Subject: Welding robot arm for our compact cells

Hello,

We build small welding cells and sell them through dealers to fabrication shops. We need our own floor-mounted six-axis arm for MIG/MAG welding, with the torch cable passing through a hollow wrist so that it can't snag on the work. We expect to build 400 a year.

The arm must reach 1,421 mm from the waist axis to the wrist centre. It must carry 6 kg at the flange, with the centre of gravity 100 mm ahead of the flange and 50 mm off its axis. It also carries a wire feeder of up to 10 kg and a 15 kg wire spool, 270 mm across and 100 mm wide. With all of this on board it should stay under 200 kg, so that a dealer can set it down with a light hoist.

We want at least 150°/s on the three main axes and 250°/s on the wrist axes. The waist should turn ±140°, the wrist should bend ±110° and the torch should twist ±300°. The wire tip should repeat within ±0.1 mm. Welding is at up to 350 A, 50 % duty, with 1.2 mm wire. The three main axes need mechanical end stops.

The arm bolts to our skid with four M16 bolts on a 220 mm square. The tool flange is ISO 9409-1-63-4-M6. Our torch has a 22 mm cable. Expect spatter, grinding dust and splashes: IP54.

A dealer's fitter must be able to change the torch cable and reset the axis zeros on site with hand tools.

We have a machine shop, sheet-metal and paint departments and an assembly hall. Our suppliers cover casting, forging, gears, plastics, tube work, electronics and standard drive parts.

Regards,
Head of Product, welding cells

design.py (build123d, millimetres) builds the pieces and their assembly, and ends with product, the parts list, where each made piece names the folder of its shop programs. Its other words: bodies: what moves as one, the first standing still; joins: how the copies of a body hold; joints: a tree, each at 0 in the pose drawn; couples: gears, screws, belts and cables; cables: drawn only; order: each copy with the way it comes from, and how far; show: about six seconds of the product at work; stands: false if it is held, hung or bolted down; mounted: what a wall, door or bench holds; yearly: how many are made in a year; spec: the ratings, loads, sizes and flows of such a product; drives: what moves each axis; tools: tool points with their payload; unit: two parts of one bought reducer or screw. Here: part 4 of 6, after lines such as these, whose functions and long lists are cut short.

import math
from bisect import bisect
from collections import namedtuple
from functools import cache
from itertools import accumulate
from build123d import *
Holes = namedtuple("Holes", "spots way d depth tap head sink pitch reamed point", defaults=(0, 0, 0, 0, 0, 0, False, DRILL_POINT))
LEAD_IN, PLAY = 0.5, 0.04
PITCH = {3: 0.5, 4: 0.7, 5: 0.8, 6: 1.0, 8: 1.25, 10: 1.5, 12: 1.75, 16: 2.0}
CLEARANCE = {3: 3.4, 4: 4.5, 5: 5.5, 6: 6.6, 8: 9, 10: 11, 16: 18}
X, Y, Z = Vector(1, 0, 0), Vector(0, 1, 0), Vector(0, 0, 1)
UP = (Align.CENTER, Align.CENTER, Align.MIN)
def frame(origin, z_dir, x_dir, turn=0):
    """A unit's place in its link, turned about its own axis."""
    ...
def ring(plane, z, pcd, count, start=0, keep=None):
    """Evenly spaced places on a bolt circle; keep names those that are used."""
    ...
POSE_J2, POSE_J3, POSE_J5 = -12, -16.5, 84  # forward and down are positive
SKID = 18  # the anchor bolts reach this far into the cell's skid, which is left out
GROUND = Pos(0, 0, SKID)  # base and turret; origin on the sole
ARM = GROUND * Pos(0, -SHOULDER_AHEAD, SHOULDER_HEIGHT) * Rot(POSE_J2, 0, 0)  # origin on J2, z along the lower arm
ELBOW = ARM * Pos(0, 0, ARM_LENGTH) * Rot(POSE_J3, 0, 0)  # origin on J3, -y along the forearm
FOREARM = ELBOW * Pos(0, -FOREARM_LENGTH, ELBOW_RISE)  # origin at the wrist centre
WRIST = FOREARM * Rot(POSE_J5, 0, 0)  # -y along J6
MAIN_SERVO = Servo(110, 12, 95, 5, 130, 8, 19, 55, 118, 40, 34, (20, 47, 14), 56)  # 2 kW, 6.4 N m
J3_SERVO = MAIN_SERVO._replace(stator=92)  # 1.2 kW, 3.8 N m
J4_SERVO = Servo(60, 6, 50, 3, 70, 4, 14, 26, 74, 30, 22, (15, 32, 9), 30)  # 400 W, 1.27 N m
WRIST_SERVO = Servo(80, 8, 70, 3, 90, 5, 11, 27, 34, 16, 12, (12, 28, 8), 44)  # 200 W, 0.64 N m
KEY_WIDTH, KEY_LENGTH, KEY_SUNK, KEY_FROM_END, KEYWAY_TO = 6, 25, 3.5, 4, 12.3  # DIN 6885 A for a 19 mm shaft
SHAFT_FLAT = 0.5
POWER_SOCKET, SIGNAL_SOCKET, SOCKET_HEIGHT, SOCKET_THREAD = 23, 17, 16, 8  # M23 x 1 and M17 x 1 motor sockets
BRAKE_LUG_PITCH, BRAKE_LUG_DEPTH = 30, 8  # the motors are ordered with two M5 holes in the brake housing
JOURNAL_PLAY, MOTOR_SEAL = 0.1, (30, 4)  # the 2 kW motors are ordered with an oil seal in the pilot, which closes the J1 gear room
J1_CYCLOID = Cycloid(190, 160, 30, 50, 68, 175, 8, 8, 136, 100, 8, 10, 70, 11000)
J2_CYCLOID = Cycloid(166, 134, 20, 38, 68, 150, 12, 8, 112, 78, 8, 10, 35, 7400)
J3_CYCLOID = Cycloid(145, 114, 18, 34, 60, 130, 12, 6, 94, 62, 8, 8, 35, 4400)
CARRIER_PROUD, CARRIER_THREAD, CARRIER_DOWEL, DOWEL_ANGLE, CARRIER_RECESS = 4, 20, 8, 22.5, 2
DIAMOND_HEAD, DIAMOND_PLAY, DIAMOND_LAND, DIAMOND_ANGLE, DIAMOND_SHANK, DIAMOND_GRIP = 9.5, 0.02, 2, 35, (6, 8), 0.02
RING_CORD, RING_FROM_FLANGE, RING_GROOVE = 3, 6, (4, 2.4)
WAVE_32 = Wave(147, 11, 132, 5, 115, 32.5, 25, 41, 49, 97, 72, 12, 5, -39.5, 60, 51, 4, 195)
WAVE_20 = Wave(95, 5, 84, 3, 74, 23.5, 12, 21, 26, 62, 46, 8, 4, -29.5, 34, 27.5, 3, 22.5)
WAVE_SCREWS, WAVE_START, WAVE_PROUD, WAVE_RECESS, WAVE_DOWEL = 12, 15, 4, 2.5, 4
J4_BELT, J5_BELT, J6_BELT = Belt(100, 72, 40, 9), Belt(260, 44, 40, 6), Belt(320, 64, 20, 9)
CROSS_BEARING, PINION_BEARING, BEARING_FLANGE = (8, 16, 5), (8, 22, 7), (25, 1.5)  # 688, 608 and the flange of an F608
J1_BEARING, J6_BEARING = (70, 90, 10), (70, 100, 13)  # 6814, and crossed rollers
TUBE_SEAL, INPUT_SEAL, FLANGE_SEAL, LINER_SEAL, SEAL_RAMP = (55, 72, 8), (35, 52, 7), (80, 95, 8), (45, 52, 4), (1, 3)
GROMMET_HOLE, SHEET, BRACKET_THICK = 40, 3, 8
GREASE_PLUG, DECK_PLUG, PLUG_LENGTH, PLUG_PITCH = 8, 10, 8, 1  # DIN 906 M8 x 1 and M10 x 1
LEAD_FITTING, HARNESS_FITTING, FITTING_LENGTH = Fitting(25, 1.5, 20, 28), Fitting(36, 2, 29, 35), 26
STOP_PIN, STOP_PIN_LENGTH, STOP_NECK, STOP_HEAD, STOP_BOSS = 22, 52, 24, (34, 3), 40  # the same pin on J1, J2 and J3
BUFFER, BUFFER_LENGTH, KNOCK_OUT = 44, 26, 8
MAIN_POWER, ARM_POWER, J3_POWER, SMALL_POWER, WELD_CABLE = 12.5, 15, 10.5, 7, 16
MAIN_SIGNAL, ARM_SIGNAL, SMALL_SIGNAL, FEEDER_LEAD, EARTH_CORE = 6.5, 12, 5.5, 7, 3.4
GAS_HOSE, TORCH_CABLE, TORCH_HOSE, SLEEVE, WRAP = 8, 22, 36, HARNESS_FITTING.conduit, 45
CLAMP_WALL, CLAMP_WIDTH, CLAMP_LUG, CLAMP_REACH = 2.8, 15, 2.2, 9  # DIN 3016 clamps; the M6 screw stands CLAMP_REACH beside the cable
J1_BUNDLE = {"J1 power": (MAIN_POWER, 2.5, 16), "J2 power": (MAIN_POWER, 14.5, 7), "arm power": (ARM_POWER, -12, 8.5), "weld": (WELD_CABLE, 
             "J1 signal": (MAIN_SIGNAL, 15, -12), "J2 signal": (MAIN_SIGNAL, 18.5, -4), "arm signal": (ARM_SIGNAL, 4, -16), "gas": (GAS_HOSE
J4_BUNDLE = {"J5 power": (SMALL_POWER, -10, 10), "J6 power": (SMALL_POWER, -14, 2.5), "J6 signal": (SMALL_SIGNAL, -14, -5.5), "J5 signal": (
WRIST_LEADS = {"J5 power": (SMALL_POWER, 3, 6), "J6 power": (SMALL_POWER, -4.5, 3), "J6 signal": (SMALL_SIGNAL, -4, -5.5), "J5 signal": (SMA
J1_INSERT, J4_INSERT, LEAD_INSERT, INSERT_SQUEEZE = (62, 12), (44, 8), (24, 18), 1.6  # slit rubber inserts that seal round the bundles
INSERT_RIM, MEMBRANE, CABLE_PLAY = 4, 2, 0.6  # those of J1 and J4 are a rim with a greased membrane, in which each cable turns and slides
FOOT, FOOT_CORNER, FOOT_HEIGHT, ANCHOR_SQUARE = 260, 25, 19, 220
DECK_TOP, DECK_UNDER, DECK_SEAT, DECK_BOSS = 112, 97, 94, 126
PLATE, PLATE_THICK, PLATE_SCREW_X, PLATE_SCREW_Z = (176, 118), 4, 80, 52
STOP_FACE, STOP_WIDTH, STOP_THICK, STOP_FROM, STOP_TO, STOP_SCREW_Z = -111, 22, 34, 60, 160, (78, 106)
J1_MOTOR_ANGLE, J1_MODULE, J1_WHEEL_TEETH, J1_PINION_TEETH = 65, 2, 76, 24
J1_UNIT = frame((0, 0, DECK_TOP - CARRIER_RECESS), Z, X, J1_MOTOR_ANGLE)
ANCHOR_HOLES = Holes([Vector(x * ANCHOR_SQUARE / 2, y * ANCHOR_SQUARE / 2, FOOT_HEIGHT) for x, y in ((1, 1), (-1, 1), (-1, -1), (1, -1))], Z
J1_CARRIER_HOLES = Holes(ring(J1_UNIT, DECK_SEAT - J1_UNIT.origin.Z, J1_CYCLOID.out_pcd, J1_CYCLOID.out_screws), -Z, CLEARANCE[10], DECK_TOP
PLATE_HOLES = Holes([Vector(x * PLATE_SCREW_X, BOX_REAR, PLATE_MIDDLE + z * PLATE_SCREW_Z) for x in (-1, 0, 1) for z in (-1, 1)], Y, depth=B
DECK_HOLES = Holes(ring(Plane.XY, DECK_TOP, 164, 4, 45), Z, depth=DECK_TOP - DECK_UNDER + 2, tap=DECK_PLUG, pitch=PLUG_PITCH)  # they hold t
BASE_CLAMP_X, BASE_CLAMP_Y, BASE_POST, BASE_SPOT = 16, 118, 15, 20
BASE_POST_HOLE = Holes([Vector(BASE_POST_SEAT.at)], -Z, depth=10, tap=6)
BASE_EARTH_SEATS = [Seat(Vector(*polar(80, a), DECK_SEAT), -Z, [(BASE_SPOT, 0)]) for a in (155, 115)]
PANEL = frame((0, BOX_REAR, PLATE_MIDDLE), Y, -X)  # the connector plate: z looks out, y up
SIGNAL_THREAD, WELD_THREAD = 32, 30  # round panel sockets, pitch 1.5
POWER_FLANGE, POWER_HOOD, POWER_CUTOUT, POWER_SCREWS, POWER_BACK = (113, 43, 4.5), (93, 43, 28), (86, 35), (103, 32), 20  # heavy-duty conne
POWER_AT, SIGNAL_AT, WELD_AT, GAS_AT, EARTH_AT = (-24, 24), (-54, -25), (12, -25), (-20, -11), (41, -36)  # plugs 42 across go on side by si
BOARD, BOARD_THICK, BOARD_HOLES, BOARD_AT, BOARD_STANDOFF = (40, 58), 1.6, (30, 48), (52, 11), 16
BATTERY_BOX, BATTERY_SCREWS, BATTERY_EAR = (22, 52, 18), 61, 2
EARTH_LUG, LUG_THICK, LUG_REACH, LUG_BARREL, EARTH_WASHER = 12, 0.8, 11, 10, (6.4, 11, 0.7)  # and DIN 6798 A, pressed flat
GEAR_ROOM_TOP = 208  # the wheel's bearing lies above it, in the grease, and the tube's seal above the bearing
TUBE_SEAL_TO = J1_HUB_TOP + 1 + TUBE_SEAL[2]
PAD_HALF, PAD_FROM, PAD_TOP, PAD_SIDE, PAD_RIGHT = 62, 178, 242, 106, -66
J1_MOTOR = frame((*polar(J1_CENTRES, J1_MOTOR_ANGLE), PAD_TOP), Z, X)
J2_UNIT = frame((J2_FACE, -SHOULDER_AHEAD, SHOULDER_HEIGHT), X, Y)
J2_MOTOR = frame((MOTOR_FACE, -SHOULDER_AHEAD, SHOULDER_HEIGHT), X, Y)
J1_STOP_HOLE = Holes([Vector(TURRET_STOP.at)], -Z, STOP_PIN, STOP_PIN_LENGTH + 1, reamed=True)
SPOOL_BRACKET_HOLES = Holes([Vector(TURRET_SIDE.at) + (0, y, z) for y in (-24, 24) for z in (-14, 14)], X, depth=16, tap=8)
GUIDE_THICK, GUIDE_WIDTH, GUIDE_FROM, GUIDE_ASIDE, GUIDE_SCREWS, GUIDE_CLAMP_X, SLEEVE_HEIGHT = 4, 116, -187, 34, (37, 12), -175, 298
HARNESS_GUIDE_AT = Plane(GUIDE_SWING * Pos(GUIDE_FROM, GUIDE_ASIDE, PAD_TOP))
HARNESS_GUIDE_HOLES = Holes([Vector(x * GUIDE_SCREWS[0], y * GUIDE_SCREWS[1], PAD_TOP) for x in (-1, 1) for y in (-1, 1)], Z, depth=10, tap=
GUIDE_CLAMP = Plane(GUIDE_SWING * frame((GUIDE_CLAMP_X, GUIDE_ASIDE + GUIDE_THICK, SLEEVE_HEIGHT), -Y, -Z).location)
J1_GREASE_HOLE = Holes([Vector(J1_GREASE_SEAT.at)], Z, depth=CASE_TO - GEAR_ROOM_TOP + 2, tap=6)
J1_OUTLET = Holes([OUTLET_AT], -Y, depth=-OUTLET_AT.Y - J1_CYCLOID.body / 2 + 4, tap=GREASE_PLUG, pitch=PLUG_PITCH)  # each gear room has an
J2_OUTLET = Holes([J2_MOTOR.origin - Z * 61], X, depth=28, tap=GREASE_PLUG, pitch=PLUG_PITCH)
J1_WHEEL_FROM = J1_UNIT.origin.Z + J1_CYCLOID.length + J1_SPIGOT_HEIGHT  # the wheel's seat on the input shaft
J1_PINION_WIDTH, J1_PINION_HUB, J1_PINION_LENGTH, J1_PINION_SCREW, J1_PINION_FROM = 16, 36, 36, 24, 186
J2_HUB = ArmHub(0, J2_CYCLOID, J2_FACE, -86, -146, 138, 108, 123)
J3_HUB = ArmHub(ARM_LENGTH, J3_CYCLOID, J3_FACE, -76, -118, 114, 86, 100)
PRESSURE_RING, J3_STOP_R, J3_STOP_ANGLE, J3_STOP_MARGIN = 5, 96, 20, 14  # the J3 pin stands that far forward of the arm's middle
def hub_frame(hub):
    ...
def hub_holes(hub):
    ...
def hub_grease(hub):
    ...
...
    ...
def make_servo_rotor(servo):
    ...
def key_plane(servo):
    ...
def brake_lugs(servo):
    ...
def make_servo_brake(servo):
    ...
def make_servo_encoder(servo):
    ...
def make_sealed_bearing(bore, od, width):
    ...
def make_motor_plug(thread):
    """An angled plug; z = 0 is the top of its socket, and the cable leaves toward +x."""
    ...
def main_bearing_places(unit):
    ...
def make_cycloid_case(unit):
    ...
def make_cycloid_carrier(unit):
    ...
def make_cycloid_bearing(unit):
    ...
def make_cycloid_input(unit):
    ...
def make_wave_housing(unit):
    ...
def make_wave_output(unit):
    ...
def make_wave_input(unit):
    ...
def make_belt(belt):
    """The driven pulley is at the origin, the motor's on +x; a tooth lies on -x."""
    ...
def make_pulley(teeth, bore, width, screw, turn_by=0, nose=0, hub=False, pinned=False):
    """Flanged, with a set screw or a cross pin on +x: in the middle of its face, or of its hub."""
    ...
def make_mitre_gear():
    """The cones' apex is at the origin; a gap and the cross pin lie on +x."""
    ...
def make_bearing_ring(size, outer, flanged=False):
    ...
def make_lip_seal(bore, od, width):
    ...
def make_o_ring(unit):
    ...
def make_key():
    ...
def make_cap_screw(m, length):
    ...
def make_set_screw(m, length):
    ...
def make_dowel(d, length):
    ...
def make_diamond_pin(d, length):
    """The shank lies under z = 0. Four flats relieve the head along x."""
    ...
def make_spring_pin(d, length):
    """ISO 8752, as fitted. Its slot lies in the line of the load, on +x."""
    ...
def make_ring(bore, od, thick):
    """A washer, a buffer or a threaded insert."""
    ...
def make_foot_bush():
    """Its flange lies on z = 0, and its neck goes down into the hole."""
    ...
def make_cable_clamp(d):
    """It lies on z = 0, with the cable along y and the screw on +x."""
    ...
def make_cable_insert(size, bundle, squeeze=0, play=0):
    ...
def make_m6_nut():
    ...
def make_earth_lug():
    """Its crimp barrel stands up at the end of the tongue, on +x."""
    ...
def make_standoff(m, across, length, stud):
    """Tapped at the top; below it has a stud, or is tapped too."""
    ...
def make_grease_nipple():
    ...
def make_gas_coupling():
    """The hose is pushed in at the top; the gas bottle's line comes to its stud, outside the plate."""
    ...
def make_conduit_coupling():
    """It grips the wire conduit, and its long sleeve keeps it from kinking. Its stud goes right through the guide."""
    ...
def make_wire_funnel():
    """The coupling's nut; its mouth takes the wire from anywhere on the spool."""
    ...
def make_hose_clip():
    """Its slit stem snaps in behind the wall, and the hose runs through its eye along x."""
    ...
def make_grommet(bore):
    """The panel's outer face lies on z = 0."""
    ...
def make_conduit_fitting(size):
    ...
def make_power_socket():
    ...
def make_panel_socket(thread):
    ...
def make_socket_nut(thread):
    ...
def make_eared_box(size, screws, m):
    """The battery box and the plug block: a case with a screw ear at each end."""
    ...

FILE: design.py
# ---------------------------------------------------------------- Bought: torch (z along J6, from the tool flange's face)
def make_torch_ring():
    """Its spigot and a dowel locate it on the disc."""
    low, top = DISC_THICK - DISC_PILOT_DEPTH + 0.5, DISC_THICK + MOUNT_RING
    with BuildPart() as plate:
        turn(broken(stepped([(FLANGE_BORE, low, top)], [(DISC_PILOT - PLAY, low, DISC_THICK), (DISC_OD, DISC_THICK, top)]), at=[0, 2, 3]))
        plain_holes([p + Z * MOUNT_RING for p in MOUNT_HOLES.spots], Z, CLEARANCE[NUT_INSERT[0]], MOUNT_RING)
        plain_holes(MOUNT_DOWEL_HOLE.spots, -Z, MOUNT_DOWEL + 0.02, 6)
    return plate.part


def make_torch_mount():
    low, top = DISC_THICK + MOUNT_RING, DISC_THICK + MOUNT_LENGTH
    with BuildPart() as mount:
        turn([(SWIVEL / 2 + 0.05, low), (MOUNT_OD / 2, low), (MOUNT_OD / 2 - 1, top - 8), (MOUNT_OD / 2 - 5, top), (CONE_FROM / 2, top), (CONE_FROM / 2 - 2, top + 22), (CONE_FROM / 2 - 5, top + 25),
              (CONE_TO / 2 + 3, CONE_END - 16), (CONE_TO / 2, CONE_END - 14), (CONE_TO / 2 - 1, CONE_END), (NECK_OD / 2, CONE_END),
              (NECK_OD / 2, SWIVEL_TO + 0.1), (SWIVEL / 2 + 0.05, SWIVEL_TO + 0.1)])
        plain_holes([p + Z * MOUNT_LENGTH for p in MOUNT_HOLES.spots], Z, 9, top - low - 4)
        plain_holes([p + Z * MOUNT_LENGTH for p in MOUNT_HOLES.spots], Z, CLEARANCE[NUT_INSERT[0]], top - low)
    return mount.part


def make_torch_swivel():
    """The rotary coupling for current, gas, wire and the sensor's cores. The cable's pin plugs into it."""
    with BuildPart() as swivel:
        turn(broken(stepped([(TORCH_CABLE + 0.2, SWIVEL_FROM, SWIVEL_FROM + SWIVEL_GRIP), (NECK_BORE, SWIVEL_FROM + SWIVEL_GRIP, SWIVEL_TO)], [(SWIVEL, SWIVEL_FROM, SWIVEL_TO)])))
    return swivel.part


def make_torch_neck():
    with BuildPart() as neck:
        turn(tube(NECK_BORE, NECK_OD, CONE_END - 36, NECK_STRAIGHT))
        with BuildSketch(Plane.XY.offset(NECK_STRAIGHT)):
            Circle(NECK_OD / 2)
            Circle(NECK_BORE / 2, mode=Mode.SUBTRACT)
        revolve(axis=Axis((0, -NECK_RADIUS, NECK_STRAIGHT), X), revolution_arc=NECK_ANGLE)
        turn(stepped([(NECK_BORE, -NECK_LEG, 66)], [(NECK_OD, -NECK_LEG, -8), (NOZZLE_OD + 1, -8, 0), (NOZZLE_OD - 4, 0, 34), (12, 34, 66)]), Plane(NECK_END))
        for way in (Plane(NECK_END).x_dir, Plane(NECK_END).y_dir):  # gas diffuser
            plain_holes([Plane(NECK_END).from_local_coords((0, 0, 46)) + way * 7], way, 3, 14)
    return neck.part


def make_gas_nozzle():
    r = NOZZLE_OD / 2
    with BuildPart() as nozzle:
        turn([(r - 2, 0), (r, 0), (r, NOZZLE_LENGTH - 22), (r - 2.5, NOZZLE_LENGTH), (r - 4, NOZZLE_LENGTH), (r - 2, NOZZLE_LENGTH - 22)])
    return nozzle.part


def make_contact_tip():
    with BuildPart() as tip:
        turn([(0.7, 56), (NECK_BORE / 2, 56), (NECK_BORE / 2, NOZZLE_LENGTH - 10), (2.5, NOZZLE_LENGTH - 2), (0.7, NOZZLE_LENGTH - 2)])
    return tip.part


# ---------------------------------------------------------------- Bought: wire feeder (standing on z = 0) and spool
def feeder_side(end, floor, roof, corner):
    """The case's side view, drawn in at its ends, floor and roof."""
    y = FEEDER[1] / 2 - end
    return Plane.YZ * outline([(-y, floor), (y, floor), (y, FEEDER_REAR - roof), (-y, FEEDER[2] - roof)], corner)


def make_feeder_case():
    wide, long, _ = FEEDER
    inlet = WIRE_LINE + Y * long / 2
    with BuildPart() as case:
        extrude(feeder_side(0, 0, 0, FEEDER_EDGE), amount=wide / 2, both=True)
        fillet(case.faces().filter_by(Plane.YZ).edges(), 4)
        extrude(feeder_side(8, 10, FEEDER_WALL, 4), amount=wide / 2 - FEEDER_WALL, both=True, mode=Mode.SUBTRACT)
        for x, low in ((wide / 2, 14), (-wide / 2, 44)):  # seams of the motor's lid and of the rolls' door
            seam = feeder_side(16, low, 14, 8) - feeder_side(17.5, low + 1.5, 15.5, 6.5)
            extrude(Pos(x, 0, 0) * seam, amount=1, both=True, mode=Mode.SUBTRACT)
        for spot in LID_SCREWS:  # screw heads on the motor's lid
            turn(broken(tube(0, 10, 0, 3), 1.5, at=[2]), looking(spot, X))
            with BuildSketch(looking(spot + X * 3, X)):
                RegularPolygon(2, 6, major_radius=False)
            extrude(amount=-2, mode=Mode.SUBTRACT)
        turn(broken(tube(0, 14, 0, FEEDER_NIPPLE), 1, at=[2]), looking(inlet, Y))  # grips the wire conduit
        plain_holes([inlet + Y * FEEDER_NIPPLE], Y, CONDUIT + 0.2, FEEDER_NIPPLE + 10)
        plain_holes(FEEDER_FEET, -Z, 6, 10)
        plain_holes([WIRE_LINE - Y * long / 2], -Y, 24, 10)
        for port, way, d in ((WELD_PORT, -X, WELD_CABLE), (GAS_PORT, -X, GAS_HOSE), (CONTROL_PORT, -Y, FEEDER_LEAD)):
            plain_holes([port], way, d + 0.2, 10)
    return case.part


def make_feeder_drive():
    """Drive plate, worm gearing and motor."""
    face = WIRE_LINE.X + 8
    with BuildPart() as drive:
        with Locations((face, FEED_ROLL_Y, 10)):
            Box(10, 90, 110, align=(Align.MIN, Align.CENTER, Align.MIN))
        with Locations((face + 10, FEED_ROLL_Y, 40)):
            Box(46, 64, 70, align=(Align.MIN, Align.CENTER, Align.MIN))
        turn(broken(tube(0, 42, 0, 110), 3, at=[2]), looking((face + 33, FEED_ROLL_Y + 32, 62), Y))
    return drive.part


def make_feed_roll(grooved):
    r = FEED_ROLL / 2 - 0.2
    with BuildPart() as roll:
        turn([(0, -8), (6, -8), (6, -6), (r, -6), *[(r, -0.8), (r - 0.8, 0), (r, 0.8)] * grooved, (r, 6), (0, 6)])
    return roll.part


def make_feeder_socket():
    """It takes the torch cable's pin, which is pulled out forward through the arm; z = 0 is the case's front."""
    with BuildPart() as socket:
        turn(broken(stepped([(3, -40, FEEDER_SOCKET - POWER_PIN), (TORCH_CABLE + 0.2, FEEDER_SOCKET - POWER_PIN, FEEDER_SOCKET)], [(14, -40, -10), (24, -10, 0), (54, 0, 6), (34, 6, 20), (44, 20, FEEDER_SOCKET)]), 1, at=[5, 8, 9]))
    return socket.part


def make_spool_spindle():
    with BuildPart() as spindle:
        turn(broken(stepped([(0, SPINDLE_FOOT, SPOOL_WIDTH + 8)], [(60, SPINDLE_FOOT, SPINDLE_FOOT + 12), (30, SPINDLE_FOOT + 12, -8), (SPINDLE_D, -8, SPOOL_WIDTH - 6),
                                                                  (32, SPOOL_WIDTH - 6, SPOOL_WIDTH + 8)]), 1, at=[1, 7]))
        plain_holes(ring(Plane.XY, SPINDLE_FOOT, SPINDLE_PCD, 3), -Z, 6, 12)
    return spindle.part


def make_spool_hub():
    with BuildPart() as hub:
        turn(stepped([(SPINDLE_D + 0.3, -8, SPOOL_WIDTH - 6), (36, SPOOL_WIDTH - 6, SPOOL_WIDTH + 18)], [(104, -8, 0), (SPOOL_BORE - 0.4, 0, SPOOL_WIDTH - 1), (HUB_THREAD, SPOOL_WIDTH - 1, SPOOL_WIDTH + 18)]))
        turn(tube(0, HUB_PIN[1], 0, 12), Plane((HUB_PIN[0], 0, 0)))
    return hub.part


def make_spool_nut():
    with BuildPart() as nut:
        turn(broken(tube(HUB_THREAD, 74, SPOOL_WIDTH, SPOOL_WIDTH + 16), 2, at=[2]))
        with Locations((0, 0, SPOOL_WIDTH + 3)):
            with PolarLocations(43, 6):
                Cylinder(11, 14, align=UP, mode=Mode.SUBTRACT)
    return nut.part


def make_spool():
    inner = SPOOL_WIDTH - SPOOL_FLANGE
    with BuildPart() as spool:
        turn(broken(stepped([(SPOOL_BORE, 0, SPOOL_WIDTH)], [(SPOOL_OD, 0, SPOOL_FLANGE), (SPOOL_BARREL, SPOOL_FLANGE, inner), (SPOOL_OD, inner, SPOOL_WIDTH)]), 1.5, at=[0, 5]))
        turn(tube(SPOOL_BORE + 6, SPOOL_BARREL - 8, 0, inner), mode=Mode.SUBTRACT)
        turn(tube(SPOOL_BORE, SPOOL_BARREL, 0, SPOOL_FLANGE))
        plain_holes([Vector(HUB_PIN[0], 0, 0)], -Z, HUB_PIN[1] + 0.5, SPOOL_FLANGE)
    return spool.part


def make_wire_coil():
    with BuildPart() as coil:
        turn(tube(SPOOL_BARREL, WIRE_OD, SPOOL_FLANGE, SPOOL_WIDTH - SPOOL_FLANGE))
    return coil.part


# ---------------------------------------------------------------- Where the units stand
FLIP = Rot(180, 0, 0)
J1_AT, J2_AT, J3_AT = GROUND * J1_UNIT.location, GROUND * J2_UNIT.location, ELBOW * J3_UNIT.location
J2_CARRIER_AT, J3_CARRIER_AT = (ARM * hub_frame(hub).location for hub in (J2_HUB, J3_HUB))
J4_AT, J5_AT, J6_AT = ELBOW * J4_UNIT.location, FOREARM * J5_UNIT.location, WRIST * J6.location
J4_PULLEY_AT, J5_PULLEY_AT = (at * Pos(0, 0, unit.in_z) * FLIP for at, unit in ((J4_AT, WAVE_32), (J5_AT, WAVE_20)))
MOTOR_AT = {k + 1: link * at.location for k, (link, at) in enumerate(zip((GROUND, GROUND, ELBOW, ELBOW, FOREARM, FOREARM), (J1_MOTOR, J2_MOTOR, J3_MOTOR, J4_MOTOR, J5_MOTOR, J6_MOTOR)))}
ROTOR_TURN = {1: J1_MOTOR_ANGLE + 180 / J1_PINION_TEETH, 2: 0, 3: -GUARD_TILT, 4: 0, 5: 0, 6: 0}
ROTOR_AT = {k: at * Rot(0, 0, ROTOR_TURN[k]) for k, at in MOTOR_AT.items()}
MOTOR_PULLEY_AT = {k: ROTOR_AT[k] * Pos(0, 0, z) for k, z in ((4, J4_BELT_Y - J4_MOTOR.origin.Y), (5, J5_BELT_X - RIM), (6, J6_BELT_X - RIM))}
J1_WHEEL_AT, J1_PINION_AT = J1_AT * Pos(0, 0, J1_WHEEL_FROM - J1_UNIT.origin.Z), ROTOR_AT[1] * Pos(0, 0, J1_PINION_FROM - PAD_TOP)
CROSS_TURN = 180 / MITRE_TEETH
CROSS_AT, UPRIGHT_AT, TOOL_AT, FEEDER_PLACE = WRIST * CROSS.location * Rot(0, 0, CROSS_TURN), WRIST * UPRIGHT.location, WRIST * TOOL.location, ELBOW * Pos(FEEDER_AT)
PANEL_AT, J4_PLATE_AT, SPOOL_PLACE = GROUND * PANEL.location, ELBOW * J4_PLATE.location, GROUND * SPOOL.location
EARTH_PLACE = PANEL_AT * Pos(*EARTH_AT) * Rot(0, 0, 20) * FLIP
BOND_AT = [*(GROUND * frame(seat.at, -Z, Y).location for seat in BASE_EARTH_SEATS), ARM * frame(ARM_EARTH_SEAT.at, -X, -Z).location]
BOARD_PLACE = PANEL_AT * Pos(*BOARD_AT, -BOARD_STANDOFF) * FLIP
STOP_BLOCK_AT = GROUND * frame((0, STOP_FACE, STOP_FROM), -Y, Z).location
CAP_AT = [ARM * hub_frame(hub).location * Pos(0, 0, hub.cap - hub.face) * FLIP for hub in (J2_HUB, J3_HUB)]
RING_AT = [ARM * hub_frame(hub).location * Pos(0, 0, hub.seat - hub.face - PRESSURE_RING) for hub in (J2_HUB, J3_HUB)]
BASE_CLAMP = frame((BASE_CLAMP_X, BASE_CLAMP_Y, DECK_SEAT - BASE_POST), -Z, X)
SLEEVE_CLAMP_AT = [GROUND * GUIDE_CLAMP.location, *(ARM * at.location for at in SLEEVE_CLAMPS)]
BASE_CLAMP_AT, GAS_CLAMP_AT = GROUND * BASE_CLAMP.location, GROUND * GAS_CLAMP.location
J4_INSERT_PLACE, LEAD_INSERT_PLACE = FOREARM * frame((0, CUP_FLOOR + J4_INSERT[1], 0), -Y, X).location, FOREARM * LEAD_INSERT_AT.location
BIG_MOTORS = ((1, MAIN_SERVO), (2, MAIN_SERVO), (3, J3_SERVO))
PLUG_TURN = {1: 180, 2: 0, 3: 0}  # the cables leave toward the right of J1 and behind J2 and J3

PLUG_AT = {(k, signal): MOTOR_AT[k] * frame(socket_at(servo, signal), Y, X, PLUG_TURN[k]).location for k, servo in BIG_MOTORS for signal in (False, True)}
PINION_BEARING_AT, CROSS_BEARING_AT = [UPRIGHT_AT * Pos(0, 0, z) for z in PINION_BEARINGS], [CROSS_AT * Pos(0, 0, z) for z in CROSS_BEARINGS]
MITRE_PIN_PLACE = [shaft * frame((-MITRE_HUB / 2, 0, MITRE_PIN_AT), X, Y).location for shaft in (UPRIGHT_AT, CROSS_AT)]
CROSS_PIN_PLACE = CROSS_AT * frame((-CROSS_PIN_LENGTH / 2, 0, CROSS_PULLEY_AT), X, Y).location
WIRE_GUIDE_PLACE = GROUND * frame(WIRE_GUIDE_AT, X, Y).location
FITTING_AT = [ELBOW * looking(hole.spots[0], hole.way).location for hole in (CONDUIT_HOLE, J3_LEAD_HOLE)]


def over(link, holes, lift=0.0):
    """A place over each hole of a row, lift above the face or the counterbore's floor."""
    return [link * looking(spot + holes.way * (lift - holes.sink), holes.way).location for spot in holes.spots]


def on_plate(link, spots, z, way=Z):
    return over(link, Holes([Vector(*p[:2], z) for p in spots], way))


def on_flange(link, servo):
    return over(link, Holes(ring(Plane.XY, servo.flange, servo.pcd, 4, 45), Z))


def clamping(link, unit):
    return over(link, Holes(ring(Plane.XY, unit.flange_from, unit.pcd, unit.screws, 180 / unit.screws), -Z))


def on_shaft(link, radius, length, z=0):
    return [link * looking((radius + length, 0, z), X).location]


def on_lug(clamp, d):
    return clamp * Pos(d / 2 + CLAMP_REACH, 0, CLAMP_LUG)


STOP_AT = over(GROUND, J1_STOP_HOLE) + over(ARM, ARM_STOP_HOLES)
J6_PLUG_AT = [at * FLIP for at in over(WRIST, J6_GREASE_HOLES, -PLUG_LENGTH - 2)]
FOOT_BUSH_AT = [at for way, lift in ((Z, -FOOT_BUSH_FLANGE[1]), (-Z, FOOT_BUSH_FLANGE[1] + BRACKET_THICK)) for at in over(FEEDER_PLACE, Holes(FEEDER_FEET, way), lift)]
FOOT_STACK, PINION_WASHER = 2 * FOOT_BUSH_FLANGE[1] + BRACKET_THICK, (4.3, 12, 1)  # ISO 7093 M4
# Socket cap screws: thread, length and places. All are class 12.9. They and the set screws are set in medium-strength thread locker; the earth and bonding screws go in dry.
SCREWS = {
    "Anchor bolt": (16, FOOT_HEIGHT - ANCHOR_HOLES.sink + SKID, over(GROUND, ANCHOR_HOLES)),
    "J1 carrier screw": (10, 30, over(GROUND, J1_CARRIER_HOLES)),
    "Stop block screw": (8, 35, over(STOP_BLOCK_AT, STOP_BLOCK_HOLES)),
    "Connector plate screw": (5, 12, over(GROUND, PLATE_HOLES, PLATE_THICK)),
    "Earth screw": (6, 12, on_plate(PANEL_AT, [EARTH_AT], PLATE_THICK)),
    "Bonding screw": (6, 10, [at * Pos(0, 0, LUG_THICK + EARTH_WASHER[2]) for at in BOND_AT]),
    "Battery box screw": (4, 6, on_plate(PANEL_AT, BATTERY_TAPS, PLATE_THICK + BATTERY_EAR)),
    "Power socket screw": (4, 8, on_plate(PANEL_AT, POWER_TAPS, PLATE_THICK + POWER_FLANGE[2])),
    "Base clamp screw": (6, 12, [on_lug(BASE_CLAMP_AT, WRAP)]),
    "Standoff screw": (3, 8, on_plate(PANEL_AT * Pos(*BOARD_AT), BOARD_POSTS, PLATE_THICK)),
    "Board screw": (3, 6, on_plate(BOARD_PLACE, BOARD_POSTS, BOARD_THICK)),
    "J1 case screw": (8, 35, clamping(J1_AT, J1_CYCLOID)),
    "J1 wheel screw": (5, 20, over(J1_WHEEL_AT, J1_WHEEL_HOLES)),
    "J1 motor screw": (8, 25, on_flange(MOTOR_AT[1], MAIN_SERVO)),
    "Harness guide screw": (6, 12, over(GROUND, HARNESS_GUIDE_HOLES, GUIDE_THICK)),
    "Guide clamp screw": (6, 14, [on_lug(SLEEVE_CLAMP_AT[0], SLEEVE)]),
    "Gas clamp screw": (6, 10, [on_lug(GAS_CLAMP_AT, GAS_HOSE)]),
    "J2 case screw": (8, 30, clamping(J2_AT, J2_CYCLOID)),
    "J2 motor screw": (8, 25, on_flange(MOTOR_AT[2], MAIN_SERVO)),
    "Spool bracket screw": (8, 20, over(GROUND, SPOOL_BRACKET_HOLES, BRACKET_THICK)),
    "Spindle screw": (6, 16, over(GROUND, Holes(SPINDLE_HOLES, -X), BRACKET_THICK)),
    "Wire guide screw": (8, 20, over(GROUND, Holes([WIRE_GUIDE_AT], -X), BRACKET_THICK)),
    "Record board screw": (5, 14, over(MOTOR_AT[2], Holes(brake_lugs(MAIN_SERVO), Y), RECORD_POST + RECORD_THICK)),
    "J2 carrier screw": (10, 40, over(ARM, hub_holes(J2_HUB), PRESSURE_RING)),
    "J3 carrier screw": (8, 40, over(ARM, hub_holes(J3_HUB), PRESSURE_RING)),
    "Arm clamp screw": (6, 12, [on_lug(at, SLEEVE) for at in SLEEVE_CLAMP_AT[1:]]),
    "Cap screw": (4, 10, over(ARM, cap_holes(J2_HUB), SHEET) + over(ARM, cap_holes(J3_HUB), SHEET)),
    "J3 case screw": (6, 30, clamping(J3_AT, J3_CYCLOID)),
    "J3 motor screw": (8, 25, on_flange(MOTOR_AT[3], J3_SERVO)),
    "Guard screw": (5, 12, over(ELBOW, GUARD_HOLES, SHEET)),
    "J4 case screw": (5, 20, over(ELBOW, J4_CASE_HOLES, WAVE_32.flange)),
    "J4 pulley screw": (4, 16, over(J4_PULLEY_AT, J4_PULLEY_HOLES)),
    "J4 motor screw": (4, 10, on_flange(MOTOR_AT[4], J4_SERVO)),
    "J4 plate screw": (5, 12, on_plate(J4_PLATE_AT, J4_POSTS, J4_PLATE_THICK)),
    "Plug block screw": (3, 6, on_plate(J4_PLATE_AT, J4_MOTOR_PLATE.taps[4:], J4_PLATE_THICK + BATTERY_EAR)),
    "Elbow cover screw": (4, 16, over(ELBOW, ELBOW_COVER_CLEAR)),
    "Feeder bracket screw": (8, 20, over(ELBOW, FEEDER_BRACKET_HOLES, BRACKET_THICK)),
    "Feeder screw": (6, 20, over(FEEDER_PLACE, Holes(FEEDER_FEET, -Z), FOOT_STACK + WASHER[2])),
    "J4 output screw": (5, 20, over(FOREARM, Holes(J4_OUTPUT_HOLES.spots, -Y), J4_FACE - J4_SCREW_SEAT)),
    "J5 case screw": (3, 12, over(FOREARM, J5_CASE_HOLES, WAVE_20.flange)),
    "J5 pulley screw": (3, 8, over(J5_PULLEY_AT, HUB_HOLES)),
    "J5 motor screw": (5, 12, on_flange(MOTOR_AT[5], WRIST_SERVO)),
    "J6 motor screw": (5, 12, on_flange(MOTOR_AT[6], WRIST_SERVO)),
    "Motor plate screw": (4, 12, over(FOREARM, WRIST_PLATE_HOLES, WRIST_PLATE_THICK)),
    "Forearm cover screw": (4, 14, over(FOREARM, FOREARM_COVER_CLEAR)),
    "J5 output screw": (4, 20, over(WRIST, J5_OUTPUT_HOLES)),
    "Pinion bearing screw": (4, 8, over(WRIST, PINION_SCREW_HOLES, CLAMPING_GAP + PINION_WASHER[2])),
    "Ring gear screw": (4, 14, over(J6_AT, RING_GEAR_HOLES)),
    "Retainer screw": (3, 20, over(J6_AT, RETAINER_HOLES)),
    "Disc screw": (6, 20, over(TOOL_AT, DISC_HOLES, WASHER[2])),
    "Torch screw": (5, 20, over(TOOL_AT, MOUNT_HOLES, MOUNT_RING + 4)),
}
SET_SCREWS = {
    "J1 pinion set screw": (6, 6, on_shaft(J1_PINION_AT, MAIN_SERVO.shaft / 2 - KEY_SUNK + KEY_WIDTH, 6, J1_PINION_SCREW)),
    "J4 pulley set screw": (4, 8, on_shaft(MOTOR_PULLEY_AT[4], J4_SERVO.shaft / 2 - SHAFT_FLAT, 8)),
    "Motor pulley set screw": (4, 6, [at for k, z in ((5, 0), (6, HUB_SCREW_AT)) for at in on_shaft(MOTOR_PULLEY_AT[k], WRIST_SERVO.shaft / 2 - SHAFT_FLAT, 6, z)]),
    "Backlash set screw": (ADJUSTER_HOLES.tap, ADJUSTER_LENGTH, over(WRIST, ADJUSTER_HOLES, SLEEVE_FLAT + ADJUSTER_LENGTH + ADJUSTER_HOLES.sink - WRIST_HUB_R)),
}
DOWELS = {
    "Output dowel": (WAVE_DOWEL, 10, over(FOREARM, J4_DOWEL_HOLE, -5) + over(WRIST, J5_DOWEL_HOLE, -5)),
    "Tool pin": (FLANGE_PIN, 10, over(TOOL_AT, FLANGE_PIN_HOLE, -5)),
    "Torch dowel": (MOUNT_DOWEL, 10, over(TOOL_AT, MOUNT_DOWEL_HOLE, -5)),
}
DIAMOND_PINS = {
    "Carrier dowel": (CARRIER_DOWEL, DIAMOND_SHANK[1] + DIAMOND_HEAD, [
        at * Rot(0, 0, DOWEL_ANGLE) * Pos(unit.out_pcd / 2, 0, 0) for at, unit in ((J1_AT, J1_CYCLOID), (J2_CARRIER_AT, J2_CYCLOID), (J3_CARRIER_AT, J3_CYCLOID))]),
}
FASTENERS = SCREWS | SET_SCREWS | DOWELS | DIAMOND_PINS


def placed(shape, places):
    return [at * shape for at in places]


def screws(name):
    return placed(make_cap_screw(*SCREWS[name][:2]), SCREWS[name][2])


def set_screws(name):
    return placed(make_set_screw(*SET_SCREWS[name][:2]), SET_SCREWS[name][2])


def dowels(name):
    return placed(make_dowel(*DOWELS[name][:2]), DOWELS[name][2])


def diamond_pins(name):
    return placed(make_diamond_pin(*DIAMOND_PINS[name][:2]), DIAMOND_PINS[name][2])


def motor_bearings(servo, *axes):
    return placed(make_sealed_bearing(*servo.bearing), [MOTOR_AT[k] * Pos(0, 0, z) for k in axes for z in bearing_places(servo)])


def motor_seals(servo, *axes):
    return placed(make_lip_seal(servo.bearing[0] - JOURNAL_PLAY, *MOTOR_SEAL), [MOTOR_AT[k] * Pos(0, 0, MOTOR_SEAL[1] - servo.pilot_height) * FLIP for k in axes])


def main_bearings(at, unit):
    return placed(make_cycloid_bearing(unit), [at * Pos(0, 0, z) for z in main_bearing_places(unit)])


def output_seal(at, unit):
    return at * Pos(0, 0, CARRIER_PROUD) * make_lip_seal(unit.carrier, unit.carrier + 12, 8)


def o_ring(at, unit):
    return at * Pos(0, 0, unit.flange_to + RING_FROM_FLANGE) * make_o_ring(unit)


if __name__ == "__main__":
    assembly = Compound(children=[
        GROUND * make_base(),  # Base-1
        GROUND * make_j1_cable_tube(),  # J1 cable tube-1
        GROUND * Pos(0, 0, DECK_SEAT) * make_tube_bush(),  # Tube bush-1
        *placed(make_set_screw(DECK_PLUG, PLUG_LENGTH), over(GROUND, DECK_HOLES)),  # Deck plug
        *placed(make_standoff(6, 10, BASE_POST, 8), over(GROUND, BASE_POST_HOLE)),  # Base post
        BASE_CLAMP_AT * make_cable_clamp(WRAP),  # Base clamp-1
        STOP_BLOCK_AT * make_stop_block(),  # Stop block-1
        PANEL_AT * make_connector_plate(),  # Connector plate-1
        BOARD_PLACE * make_battery_board(),  # Battery board-1
        *placed(make_standoff(3, 5.5, BOARD_STANDOFF, 0), on_plate(PANEL_AT * Pos(*BOARD_AT), BOARD_POSTS, 0, -Z)),  # Board standoff
        PANEL_AT * Pos(*BOARD_AT, PLATE_THICK) * make_eared_box(BATTERY_BOX, BATTERY_SCREWS, 4),  # Battery box-1
        PANEL_AT * Pos(*POWER_AT, PLATE_THICK) * make_power_socket(),  # Power socket-1
        PANEL_AT * Pos(*SIGNAL_AT, PLATE_THICK) * make_panel_socket(SIGNAL_THREAD),  # Signal socket-1
        PANEL_AT * Pos(*WELD_AT, PLATE_THICK) * make_panel_socket(WELD_THREAD),  # Welding socket-1
        *placed(make_socket_nut(SIGNAL_THREAD), on_plate(PANEL_AT, [SIGNAL_AT], 0, -Z)),  # Socket nut
        *placed(make_socket_nut(WELD_THREAD), on_plate(PANEL_AT, [WELD_AT], 0, -Z)),  # Welding socket nut
        PANEL_AT * Pos(*GAS_AT) * FLIP * make_gas_coupling(),  # Gas coupling-1
        *placed(make_earth_lug(), [EARTH_PLACE, *BOND_AT]),  # Earth lug
        *placed(make_ring(*EARTH_WASHER), [at * Pos(0, 0, LUG_THICK) for at in BOND_AT]),  # Bonding washer
        EARTH_PLACE * Pos(0, 0, LUG_THICK) * make_m6_nut(),  # Earth nut-1

        GROUND * make_turret(),  # Turret-1
        J1_AT * make_cycloid_case(J1_CYCLOID),  # J1 reducer case-1
        J1_AT * make_cycloid_carrier(J1_CYCLOID),  # J1 reducer carrier-1
        J1_AT * make_cycloid_input(J1_CYCLOID),  # J1 reducer input-1
        *main_bearings(J1_AT, J1_CYCLOID),  # J1 main bearing
        output_seal(J1_AT, J1_CYCLOID),  # J1 output seal-1
        o_ring(J1_AT, J1_CYCLOID),  # J1 O-ring-1
        J1_WHEEL_AT * make_j1_wheel(),  # J1 wheel-1
        J1_PINION_AT * make_j1_pinion(),  # J1 pinion-1
        GROUND * Pos(0, 0, GEAR_ROOM_TOP) * make_bearing_ring(J1_BEARING, True),  # Wheel bearing outer ring-1
        GROUND * Pos(0, 0, GEAR_ROOM_TOP) * make_bearing_ring(J1_BEARING, False),  # Wheel bearing inner ring-1
        GROUND * Pos(0, 0, TUBE_SEAL_TO) * FLIP * make_lip_seal(*TUBE_SEAL),  # Tube seal-1
        GROUND * Pos(0, 0, PAD_TOP - J1_INSERT[1]) * make_cable_insert(J1_INSERT, J1_BUNDLE, INSERT_SQUEEZE, CABLE_PLAY),  # J1 cable insert-1
        *placed(make_servo_stator(MAIN_SERVO), [MOTOR_AT[1], MOTOR_AT[2]]),  # Main motor stator
        *placed(make_servo_rotor(MAIN_SERVO), [ROTOR_AT[1], ROTOR_AT[2]]),  # Main motor rotor
        *placed(make_servo_brake(MAIN_SERVO), [MOTOR_AT[1], MOTOR_AT[2]]),  # Main motor brake
        *placed(make_servo_encoder(MAIN_SERVO), [MOTOR_AT[1], MOTOR_AT[2]]),  # Main motor encoder
        *motor_bearings(MAIN_SERVO, 1, 2),  # Main motor bearing
        *motor_seals(MAIN_SERVO, 1, 2),  # Main motor seal
        *placed(make_key(), [ROTOR_AT[k] * key_plane(servo).location for k, servo in BIG_MOTORS]),  # Motor key
        *placed(make_motor_plug(POWER_SOCKET), [PLUG_AT[k, False] for k, _ in BIG_MOTORS]),  # Power plug
        *placed(make_motor_plug(SIGNAL_SOCKET), [PLUG_AT[k, True] for k, _ in BIG_MOTORS]),  # Encoder plug
        *placed(make_stop_pin(), STOP_AT),  # Stop pin
        *placed(make_ring(STOP_NECK, BUFFER, BUFFER_LENGTH), STOP_AT),  # Stop buffer
        *placed(make_grease_nipple(), over(GROUND, J1_GREASE_HOLE) + over(ARM, hub_grease(J2_HUB)) + over(ARM, hub_grease(J3_HUB))),  # Grease nipple
        *placed(make_set_screw(GREASE_PLUG, PLUG_LENGTH), over(GROUND, J1_OUTLET, -1) + over(GROUND, J2_OUTLET) + over(ELBOW, J3_OUTLET, -1) + J6_PLUG_AT),  # Grease plug
        GROUND * HARNESS_GUIDE_AT.location * make_harness_guide(),  # Harness guide-1
        *placed(make_cable_clamp(SLEEVE), SLEEVE_CLAMP_AT),  # Sleeve clamp
        on_lug(SLEEVE_CLAMP_AT[0], SLEEVE) * Pos(0, 0, -CLAMP_LUG - GUIDE_THICK) * FLIP * make_m6_nut(),  # Guide clamp nut-1
        J2_AT * make_cycloid_case(J2_CYCLOID),  # J2 reducer case-1
        J2_CARRIER_AT * make_cycloid_carrier(J2_CYCLOID),  # J2 reducer carrier-1
        J2_AT * make_cycloid_input(J2_CYCLOID),  # J2 reducer input-1
        *main_bearings(J2_AT, J2_CYCLOID),  # J2 main bearing
        output_seal(J2_AT, J2_CYCLOID),  # J2 output seal-1
        o_ring(J2_AT, J2_CYCLOID),  # J2 O-ring-1
        *placed(make_lip_seal(*INPUT_SEAL), [at * Pos(0, 0, unit.length + 2 + INPUT_SEAL[2]) * FLIP for at, unit in ((J2_AT, J2_CYCLOID), (J3_AT, J3_CYCLOID))]),  # Input seal

        ARM * make_lower_arm(),  # Lower arm-1
        CAP_AT[0] * make_j2_cap(),  # J2 cap-1
        CAP_AT[1] * make_j3_cap(),  # J3 cap-1
        RING_AT[0] * make_j2_pressure_ring(),  # J2 pressure ring-1
        RING_AT[1] * make_j3_pressure_ring(),  # J3 pressure ring-1
        *placed(make_hose_clip(), [ARM * at.location for at in HOSE_CLIPS]),  # Hose clip

        ELBOW * make_elbow(),  # Elbow-1
        ELBOW * make_elbow_cover(),  # Elbow cover-1
        ELBOW * looking(ELBOW_COVER_PORT.at, Y).location * make_grommet(TORCH_CABLE + 0.2),  # Torch cable grommet-1
        J3_AT * make_cycloid_case(J3_CYCLOID),  # J3 reducer case-1
        J3_CARRIER_AT * make_cycloid_carrier(J3_CYCLOID),  # J3 reducer carrier-1
        J3_AT * make_cycloid_input(J3_CYCLOID),  # J3 reducer input-1
        *main_bearings(J3_AT, J3_CYCLOID),  # J3 main bearing
        output_seal(J3_AT, J3_CYCLOID),  # J3 output seal-1
        o_ring(J3_AT, J3_CYCLOID),  # J3 O-ring-1
        MOTOR_AT[3] * make_servo_stator(J3_SERVO),  # J3 motor stator-1
        ROTOR_AT[3] * make_servo_rotor(J3_SERVO),  # J3 motor rotor-1
        MOTOR_AT[3] * make_servo_brake(J3_SERVO),  # J3 motor brake-1
        MOTOR_AT[3] * make_servo_encoder(J3_SERVO),  # J3 motor encoder-1
        *motor_bearings(J3_SERVO, 3),  # J3 motor bearing
        ELBOW * GUARD_AT.location * make_j3_guard(),  # J3 guard-1
        FITTING_AT[0] * make_conduit_fitting(HARNESS_FITTING),  # Harness fitting-1
        FITTING_AT[1] * make_conduit_fitting(LEAD_FITTING),  # Conduit fitting-1
        J4_AT * make_wave_housing(WAVE_32),  # J4 reducer housing-1
        FOREARM * J4_OUTPUT.location * make_wave_output(WAVE_32),  # J4 reducer output-1
        J4_AT * make_wave_input(WAVE_32),  # J4 reducer input-1
        J4_PULLEY_AT * make_j4_pulley(),  # J4 pulley-1

        *placed(make_standoff(5, 8, J4_STANDOFF, 8), on_plate(J4_PLATE_AT, J4_POSTS, -J4_STANDOFF)),  # J4 post
        J4_PLATE_AT * make_j4_motor_plate(),  # J4 motor plate-1
        MOTOR_AT[4] * Rot(0, 0, -90) * make_servo_stator(J4_SERVO),  # J4 motor stator-1
        ROTOR_AT[4] * make_servo_rotor(J4_SERVO),  # J4 motor rotor-1
        MOTOR_AT[4] * make_servo_brake(J4_SERVO),  # J4 motor brake-1
        MOTOR_AT[4] * make_servo_encoder(J4_SERVO),  # J4 motor encoder-1
        *motor_bearings(J4_SERVO, 4),  # J4 motor bearing
        MOTOR_PULLEY_AT[4] * make_pulley(J4_BELT.motor, J4_SERVO.shaft, J4_PULLEY_FACE, 4),  # J4 motor pulley-1
        J4_PLATE_AT * Pos(0, 0, J4_BELT_Y - J4_PLATE.origin.Y) * make_belt(J4_BELT),  # J4 belt-1
        J4_PLATE_AT * Pos(JUNCTION_AT, 0, J4_PLATE_THICK) * make_eared_box(JUNCTION, JUNCTION_SCREWS, 3),  # Plug block-1

        FOREARM * make_forearm(),  # Forearm-1
        FOREARM * make_forearm_cover(),  # Forearm cover-1
        FOREARM * frame((0, J4_FACE, 0), Y, X).location * make_j4_liner(),  # J4 liner-1
        J4_INSERT_PLACE * make_cable_insert(J4_INSERT, J4_BUNDLE, play=CABLE_PLAY),  # J4 cable insert-1
        LEAD_INSERT_PLACE * make_cable_insert(LEAD_INSERT, WRIST_LEADS),  # Wrist lead insert-1
        J5_AT * make_wave_housing(WAVE_20),  # J5 reducer housing-1
        WRIST * J5_UNIT.location * make_wave_output(WAVE_20),  # J5 reducer output-1
        J5_AT * make_wave_input(WAVE_20),  # J5 reducer input-1
        J5_PULLEY_AT * make_j5_pulley(),  # J5 pulley-1
        *placed(make_wrist_motor_plate(), [MOTOR_AT[5] * FLIP, MOTOR_AT[6] * FLIP]),  # Wrist motor plate
        *placed(make_servo_stator(WRIST_SERVO), [MOTOR_AT[5], MOTOR_AT[6]]),  # Wrist motor stator
        *placed(make_servo_rotor(WRIST_SERVO), [ROTOR_AT[5], ROTOR_AT[6]]),  # Wrist motor rotor
        *placed(make_servo_brake(WRIST_SERVO), [MOTOR_AT[5], MOTOR_AT[6]]),  # Wrist motor brake
        *placed(make_servo_encoder(WRIST_SERVO), [MOTOR_AT[5], MOTOR_AT[6]]),  # Wrist motor encoder
        *motor_bearings(WRIST_SERVO, 5, 6),  # Wrist motor bearing
        MOTOR_PULLEY_AT[5] * make_pulley(J5_BELT.motor, WRIST_SERVO.shaft, J5_PULLEY_FACE, 4),  # J5 motor pulley-1
        MOTOR_PULLEY_AT[6] * make_pulley(J6_BELT.motor, WRIST_SERVO.shaft, J6_PULLEY_FACE, 4, hub=True),  # J6 motor pulley-1
        J5_AT * Pos(0, 0, J5_BELT_X - J5_SEAT) * make_belt(J5_BELT),  # J5 belt-1
        J5_AT * Pos(0, 0, J6_BELT_X - J5_SEAT) * make_belt(J6_BELT),  # J6 belt-1

        WRIST * make_wrist(),  # Wrist-1
        CROSS_AT * make_cross_sleeve(),  # Cross sleeve-1
        CROSS_AT * make_cross_shaft(),  # Cross shaft-1
        CROSS_AT * Pos(0, 0, CROSS_PULLEY_AT) * make_pulley(J6_BELT.driven, WRIST_SHAFT, J6_PULLEY_FACE, MITRE_PIN, POSE_J5 - CROSS_TURN, 2.3, pinned=True),  # Cross pulley-1
        *placed(make_ring(*MITRE_SHIM), [CROSS_AT * Pos(0, 0, z) for z in (COLLAR_FROM - MITRE_SHIM[2], COLLAR_TO)]),  # Mitre shim
        *placed(make_bearing_ring(CROSS_BEARING, True), CROSS_BEARING_AT),  # Cross bearing outer ring
        *placed(make_bearing_ring(CROSS_BEARING, False), CROSS_BEARING_AT),  # Cross bearing inner ring
        *placed(make_mitre_gear(), [UPRIGHT_AT, CROSS_AT]),  # Mitre gear
        UPRIGHT_AT * make_j6_pinion_shaft(),  # J6 pinion shaft-1
        UPRIGHT_AT * make_pinion_spacer(),  # Pinion spacer-1
        UPRIGHT_AT * make_pinion_sleeve(),  # Pinion sleeve-1
        PINION_BEARING_AT[0] * make_bearing_ring(PINION_BEARING, True),  # Pinion bearing outer ring-1
        PINION_BEARING_AT[0] * make_bearing_ring(PINION_BEARING, False),  # Pinion bearing inner ring-1
        PINION_BEARING_AT[1] * make_bearing_ring(PINION_BEARING, True, True),  # Flanged bearing outer ring-1
        PINION_BEARING_AT[1] * make_bearing_ring(PINION_BEARING, False),  # Flanged bearing inner ring-1
        *placed(make_ring(*PINION_WASHER), over(WRIST, PINION_SCREW_HOLES, CLAMPING_GAP)),  # Pinion bearing washer
        J6_AT * make_j6_liner(),  # J6 liner-1
        J6_AT * Pos(0, 0, J6_BEARING_FROM) * make_bearing_ring(J6_BEARING, True),  # J6 bearing outer ring-1
        J6_AT * Pos(0, 0, J6_BEARING_FROM) * make_bearing_ring(J6_BEARING, False),  # J6 bearing inner ring-1
        J6_AT * make_j6_retainer(),  # J6 retainer-1
        J6_AT * Pos(0, 0, RETAINER_TO) * FLIP * make_lip_seal(*FLANGE_SEAL),  # Flange seal-1

        J6_AT * make_j6_ring_gear(),  # J6 ring gear-1
        TOOL_AT * make_tool_flange(),  # Tool flange-1
        TOOL_AT * Pos(0, 0, LINER_SEAL_TO) * FLIP * make_lip_seal(*LINER_SEAL),  # Liner seal-1
        TOOL_AT * make_insulating_disc(),  # Insulating disc-1
        *placed(make_ring(*NUT_INSERT), over(TOOL_AT, MOUNT_HOLES, -NUT_INSERT[2])),  # Disc insert
        *placed(make_ring(*WASHER), over(TOOL_AT, DISC_HOLES)),  # Disc washer
        TOOL_AT * make_torch_ring(),  # Torch ring-1
        TOOL_AT * make_torch_mount(),  # Torch mount-1
        TOOL_AT * make_torch_swivel(),  # Torch swivel-1
        TOOL_AT * make_torch_neck(),  # Torch neck-1
        TOOL_AT * NECK_END * make_gas_nozzle(),  # Gas nozzle-1
        TOOL_AT * NECK_END * make_contact_tip(),  # Contact tip-1

        ELBOW * SHELF_AT.location * make_feeder_bracket(),  # Feeder bracket-1
        *placed(make_foot_bush(), FOOT_BUSH_AT),  # Feeder bush
        *placed(make_ring(*WASHER), over(FEEDER_PLACE, Holes(FEEDER_FEET, -Z), FOOT_STACK)),  # Feeder washer
        FEEDER_PLACE * make_feeder_case(),  # Feeder case-1
        FEEDER_PLACE * make_feeder_drive(),  # Feeder drive-1
        FEEDER_PLACE * looking(WIRE_LINE + (0, FEED_ROLL_Y, -FEED_ROLL / 2), -X).location * make_feed_roll(True),  # Feed roll-1
        FEEDER_PLACE * looking(WIRE_LINE + (0, FEED_ROLL_Y, FEED_ROLL / 2), -X).location * make_feed_roll(False),  # Pressure roll-1
        FEEDER_PLACE * looking(WIRE_LINE - Y * FEEDER[1] / 2, -Y).location * make_feeder_socket(),  # Feeder socket-1
        GROUND * SPOOL_BRACKET_AT.location * make_spool_bracket(),  # Spool bracket-1
        WIRE_GUIDE_PLACE * make_wire_guide(),  # Wire guide-1
        *placed(make_conduit_coupling(), over(WIRE_GUIDE_PLACE, WIRE_GUIDE_EYE)),  # Conduit coupling
        *placed(make_wire_funnel(), [at * FLIP for at in over(WIRE_GUIDE_PLACE, WIRE_GUIDE_EYE, -WIRE_GUIDE_D)]),  # Wire funnel
        GAS_CLAMP_AT * make_cable_clamp(GAS_HOSE),  # Gas hose clamp-1
        SPOOL_PLACE * make_spool_spindle(),  # Spool spindle-1
        SPOOL_PLACE * make_spool_hub(),  # Spool hub-1
        SPOOL_PLACE * make_spool_nut(),  # Spool nut-1
        SPOOL_PLACE * make_spool(),  # Spool-1
        SPOOL_PLACE * make_wire_coil(),  # Welding wire-1
        *placed(make_standoff(5, 8, RECORD_POST, 7), over(MOTOR_AT[2], Holes(brake_lugs(MAIN_SERVO), Y))),  # Record board post
        GROUND * RECORD_AT.location * make_record_board(),  # Record board-1

        *screws("Anchor bolt"),  # Anchor bolt
        *screws("J1 carrier screw"),  # J1 carrier screw
        *screws("Stop block screw"),  # Stop block screw
        *screws("Connector plate screw"),  # Connector plate screw
        *screws("Earth screw"),  # Earth screw
        *screws("Bonding screw"),  # Bonding screw
        *screws("Battery box screw"),  # Battery box screw
        *screws("Standoff screw"),  # Standoff screw
        *screws("Board screw"),  # Board screw
        *screws("J1 case screw"),  # J1 case screw
        *screws("J1 wheel screw"),  # J1 wheel screw
        *screws("J1 motor screw"),  # J1 motor screw
        *screws("Power socket screw"),  # Power socket screw
        *screws("Base clamp screw"),  # Base clamp screw
        *screws("Guide clamp screw"),  # Guide clamp screw
        *screws("Gas clamp screw"),  # Gas clamp screw
        *screws("Harness guide screw"),  # Harness guide screw
        *screws("J2 case screw"),  # J2 case screw
        *screws("J2 motor screw"),  # J2 motor screw
        *screws("Spool bracket screw"),  # Spool bracket screw
        *screws("Spindle screw"),  # Spindle screw
        *screws("Wire guide screw"),  # Wire guide screw
        *screws("Record board screw"),  # Record board screw
        *screws("J2 carrier screw"),  # J2 carrier screw
        *screws("J3 carrier screw"),  # J3 carrier screw
        *screws("Arm clamp screw"),  # Arm clamp screw
        *screws("Cap screw"),  # Cap screw
        *screws("J3 case screw"),  # J3 case screw
        *screws("J3 motor screw"),  # J3 motor screw
        *screws("Guard screw"),  # Guard screw
        *screws("J4 case screw"),  # J4 case screw
        *screws("J4 pulley screw"),  # J4 pulley screw
        *screws("J4 motor screw"),  # J4 motor screw
        *screws("J4 plate screw"),  # J4 plate screw
        *screws("Plug block screw"),  # Plug block screw
        *screws("Elbow cover screw"),  # Elbow cover screw
        *screws("Feeder bracket screw"),  # Feeder bracket screw
        *screws("Feeder screw"),  # Feeder screw
        *screws("J4 output screw"),  # J4 output screw
        *screws("J5 case screw"),  # J5 case screw
        *screws("J5 pulley screw"),  # J5 pulley screw
        *screws("J5 motor screw"),  # J5 motor screw
        *screws("J6 motor screw"),  # J6 motor screw
        *screws("Motor plate screw"),  # Motor plate screw
        *screws("Forearm cover screw"),  # Forearm cover screw
        *screws("J5 output screw"),  # J5 output screw
        *screws("Pinion bearing screw"),  # Pinion bearing screw
        *screws("Ring gear screw"),  # Ring gear screw
        *screws("Retainer screw"),  # Retainer screw
        *screws("Disc screw"),  # Disc screw
        *screws("Torch screw"),  # Torch screw
        *set_screws("J1 pinion set screw"),  # J1 pinion set screw
        *set_screws("J4 pulley set screw"),  # J4 pulley set screw
        *set_screws("Motor pulley set screw"),  # Motor pulley set screw
        *set_screws("Backlash set screw"),  # Backlash set screw
        *diamond_pins("Carrier dowel"),  # Carrier dowel
        *dowels("Output dowel"),  # Output dowel
        *dowels("Tool pin"),  # Tool pin
        *placed(make_spring_pin(MITRE_PIN, MITRE_HUB), MITRE_PIN_PLACE),  # Mitre pin
        CROSS_PIN_PLACE * make_spring_pin(MITRE_PIN, CROSS_PIN_LENGTH),  # Cross pulley pin-1
        *dowels("Torch dowel"),  # Torch dowel
    ])


# ---------------------------------------------------------------- The product
ORANGE, GREY, BLACK = "#f2a11e paint", "#46484e paint", "#1c1c1e paint"
IRON, CAST_ALLOY, STEEL, GEAR_STEEL, SHAFT_STEEL = "ductile iron", "aluminium A356", "mild steel S235", "case-hardening steel 16MnCr5", "steel C45"  # the foundry delivers A356 in temper T6
ALLOY, ACETAL = "aluminium 6061-T6", "acetal (POM)"
MADE = {
    "Base": (IRON, GREY), "Turret": (IRON, ORANGE), "Lower arm": (CAST_ALLOY, ORANGE), "Elbow": (CAST_ALLOY, ORANGE), "Elbow cover": (CAST_ALLOY, ORANGE),
    "Forearm": (CAST_ALLOY, ORANGE), "Forearm cover": (CAST_ALLOY, ORANGE), "Wrist": (CAST_ALLOY, ORANGE),
    "J1 wheel": (GEAR_STEEL, "steel"), "J1 pinion": (GEAR_STEEL, "steel"), "J6 ring gear": ("alloy steel 42CrMo4", "steel"), "J6 pinion shaft": (GEAR_STEEL, "steel"),
    "Cross shaft": (SHAFT_STEEL, "steel"), "Cross sleeve": (SHAFT_STEEL, "steel"), "Pinion spacer": (SHAFT_STEEL, "steel"), "J6 retainer": (ALLOY, ORANGE),
    "Tool flange": (SHAFT_STEEL, "blackened steel"), "Stop block": (SHAFT_STEEL, GREY), "Stop pin": (SHAFT_STEEL, "blackened steel"), "Wire guide": (ALLOY, BLACK),
    "J1 cable tube": (STEEL, "blackened steel"), "J6 liner": (STEEL, "blackened steel"), "J4 pulley": (ALLOY, "aluminium"), "J5 pulley": (ALLOY, "aluminium"),
    "J4 liner": (ACETAL, "black plastic"), "Tube bush": (ACETAL, "black plastic"), "Insulating disc": ("phenolic laminate", "black plastic"),
    "J2 pressure ring": (SHAFT_STEEL, "blackened steel"), "J3 pressure ring": (SHAFT_STEEL, "blackened steel"),
    "Connector plate": (STEEL, GREY), "J2 cap": (STEEL, ORANGE), "J3 cap": (STEEL, ORANGE), "J4 motor plate": (STEEL, "zinc steel"), "Wrist motor plate": (STEEL, "zinc steel"),
    "Harness guide": (STEEL, BLACK), "J3 guard": (STEEL, BLACK), "Feeder bracket": (STEEL, BLACK), "Spool bracket": (STEEL, BLACK),
    "Record board": ("aluminium 5052-H32", "#eeeee4 paint"), "Battery board": ("FR4", "green plastic"), "Pinion sleeve": (SHAFT_STEEL, "steel"),
}


def thread(spot, way, d, depth, male=False, pitch=0):
    return {"male": male, "d": d, "pitch": pitch or PITCH[d], "from": list(Vector(spot)), "to": list(Vector(spot) - way * depth)}


def tapped(spots, way, d, depth):
    return [thread(spot, way, d, depth) for spot in spots]


def bought(name, material, finish, grams, threads=(), **more):
    return {"bought": name, "material": material, "finish": finish, "grams": grams, **({"threads": list(threads)} if threads else {}), **more}


def servo_pieces(prefix, name, servo, grams):
    big = servo.square > 100
    power, signal = ([thread(socket_at(servo, k), Y, d, SOCKET_THREAD + 2, True, 1)] * big for k, d in ((False, POWER_SOCKET), (True, SIGNAL_SOCKET)))
    return {f"{prefix} stator": bought(name, "aluminium and electrical steel", BLACK, 0.56 * grams, power), f"{prefix} rotor": bought(name, "steel and magnets", "steel", 0.2 * grams),
            f"{prefix} brake": bought(name, "steel", BLACK, 0.17 * grams, tapped(brake_lugs(servo), Y, 5, BRAKE_LUG_DEPTH) * big),
            f"{prefix} encoder": bought(name, "aluminium", BLACK, 0.04 * grams, signal), f"{prefix} bearing": bought(name, "bearing steel", "steel", 0.015 * grams),
            **({f"{prefix} seal": bought(name, "rubber NBR", "black rubber", 3)} if servo is MAIN_SERVO else {})}
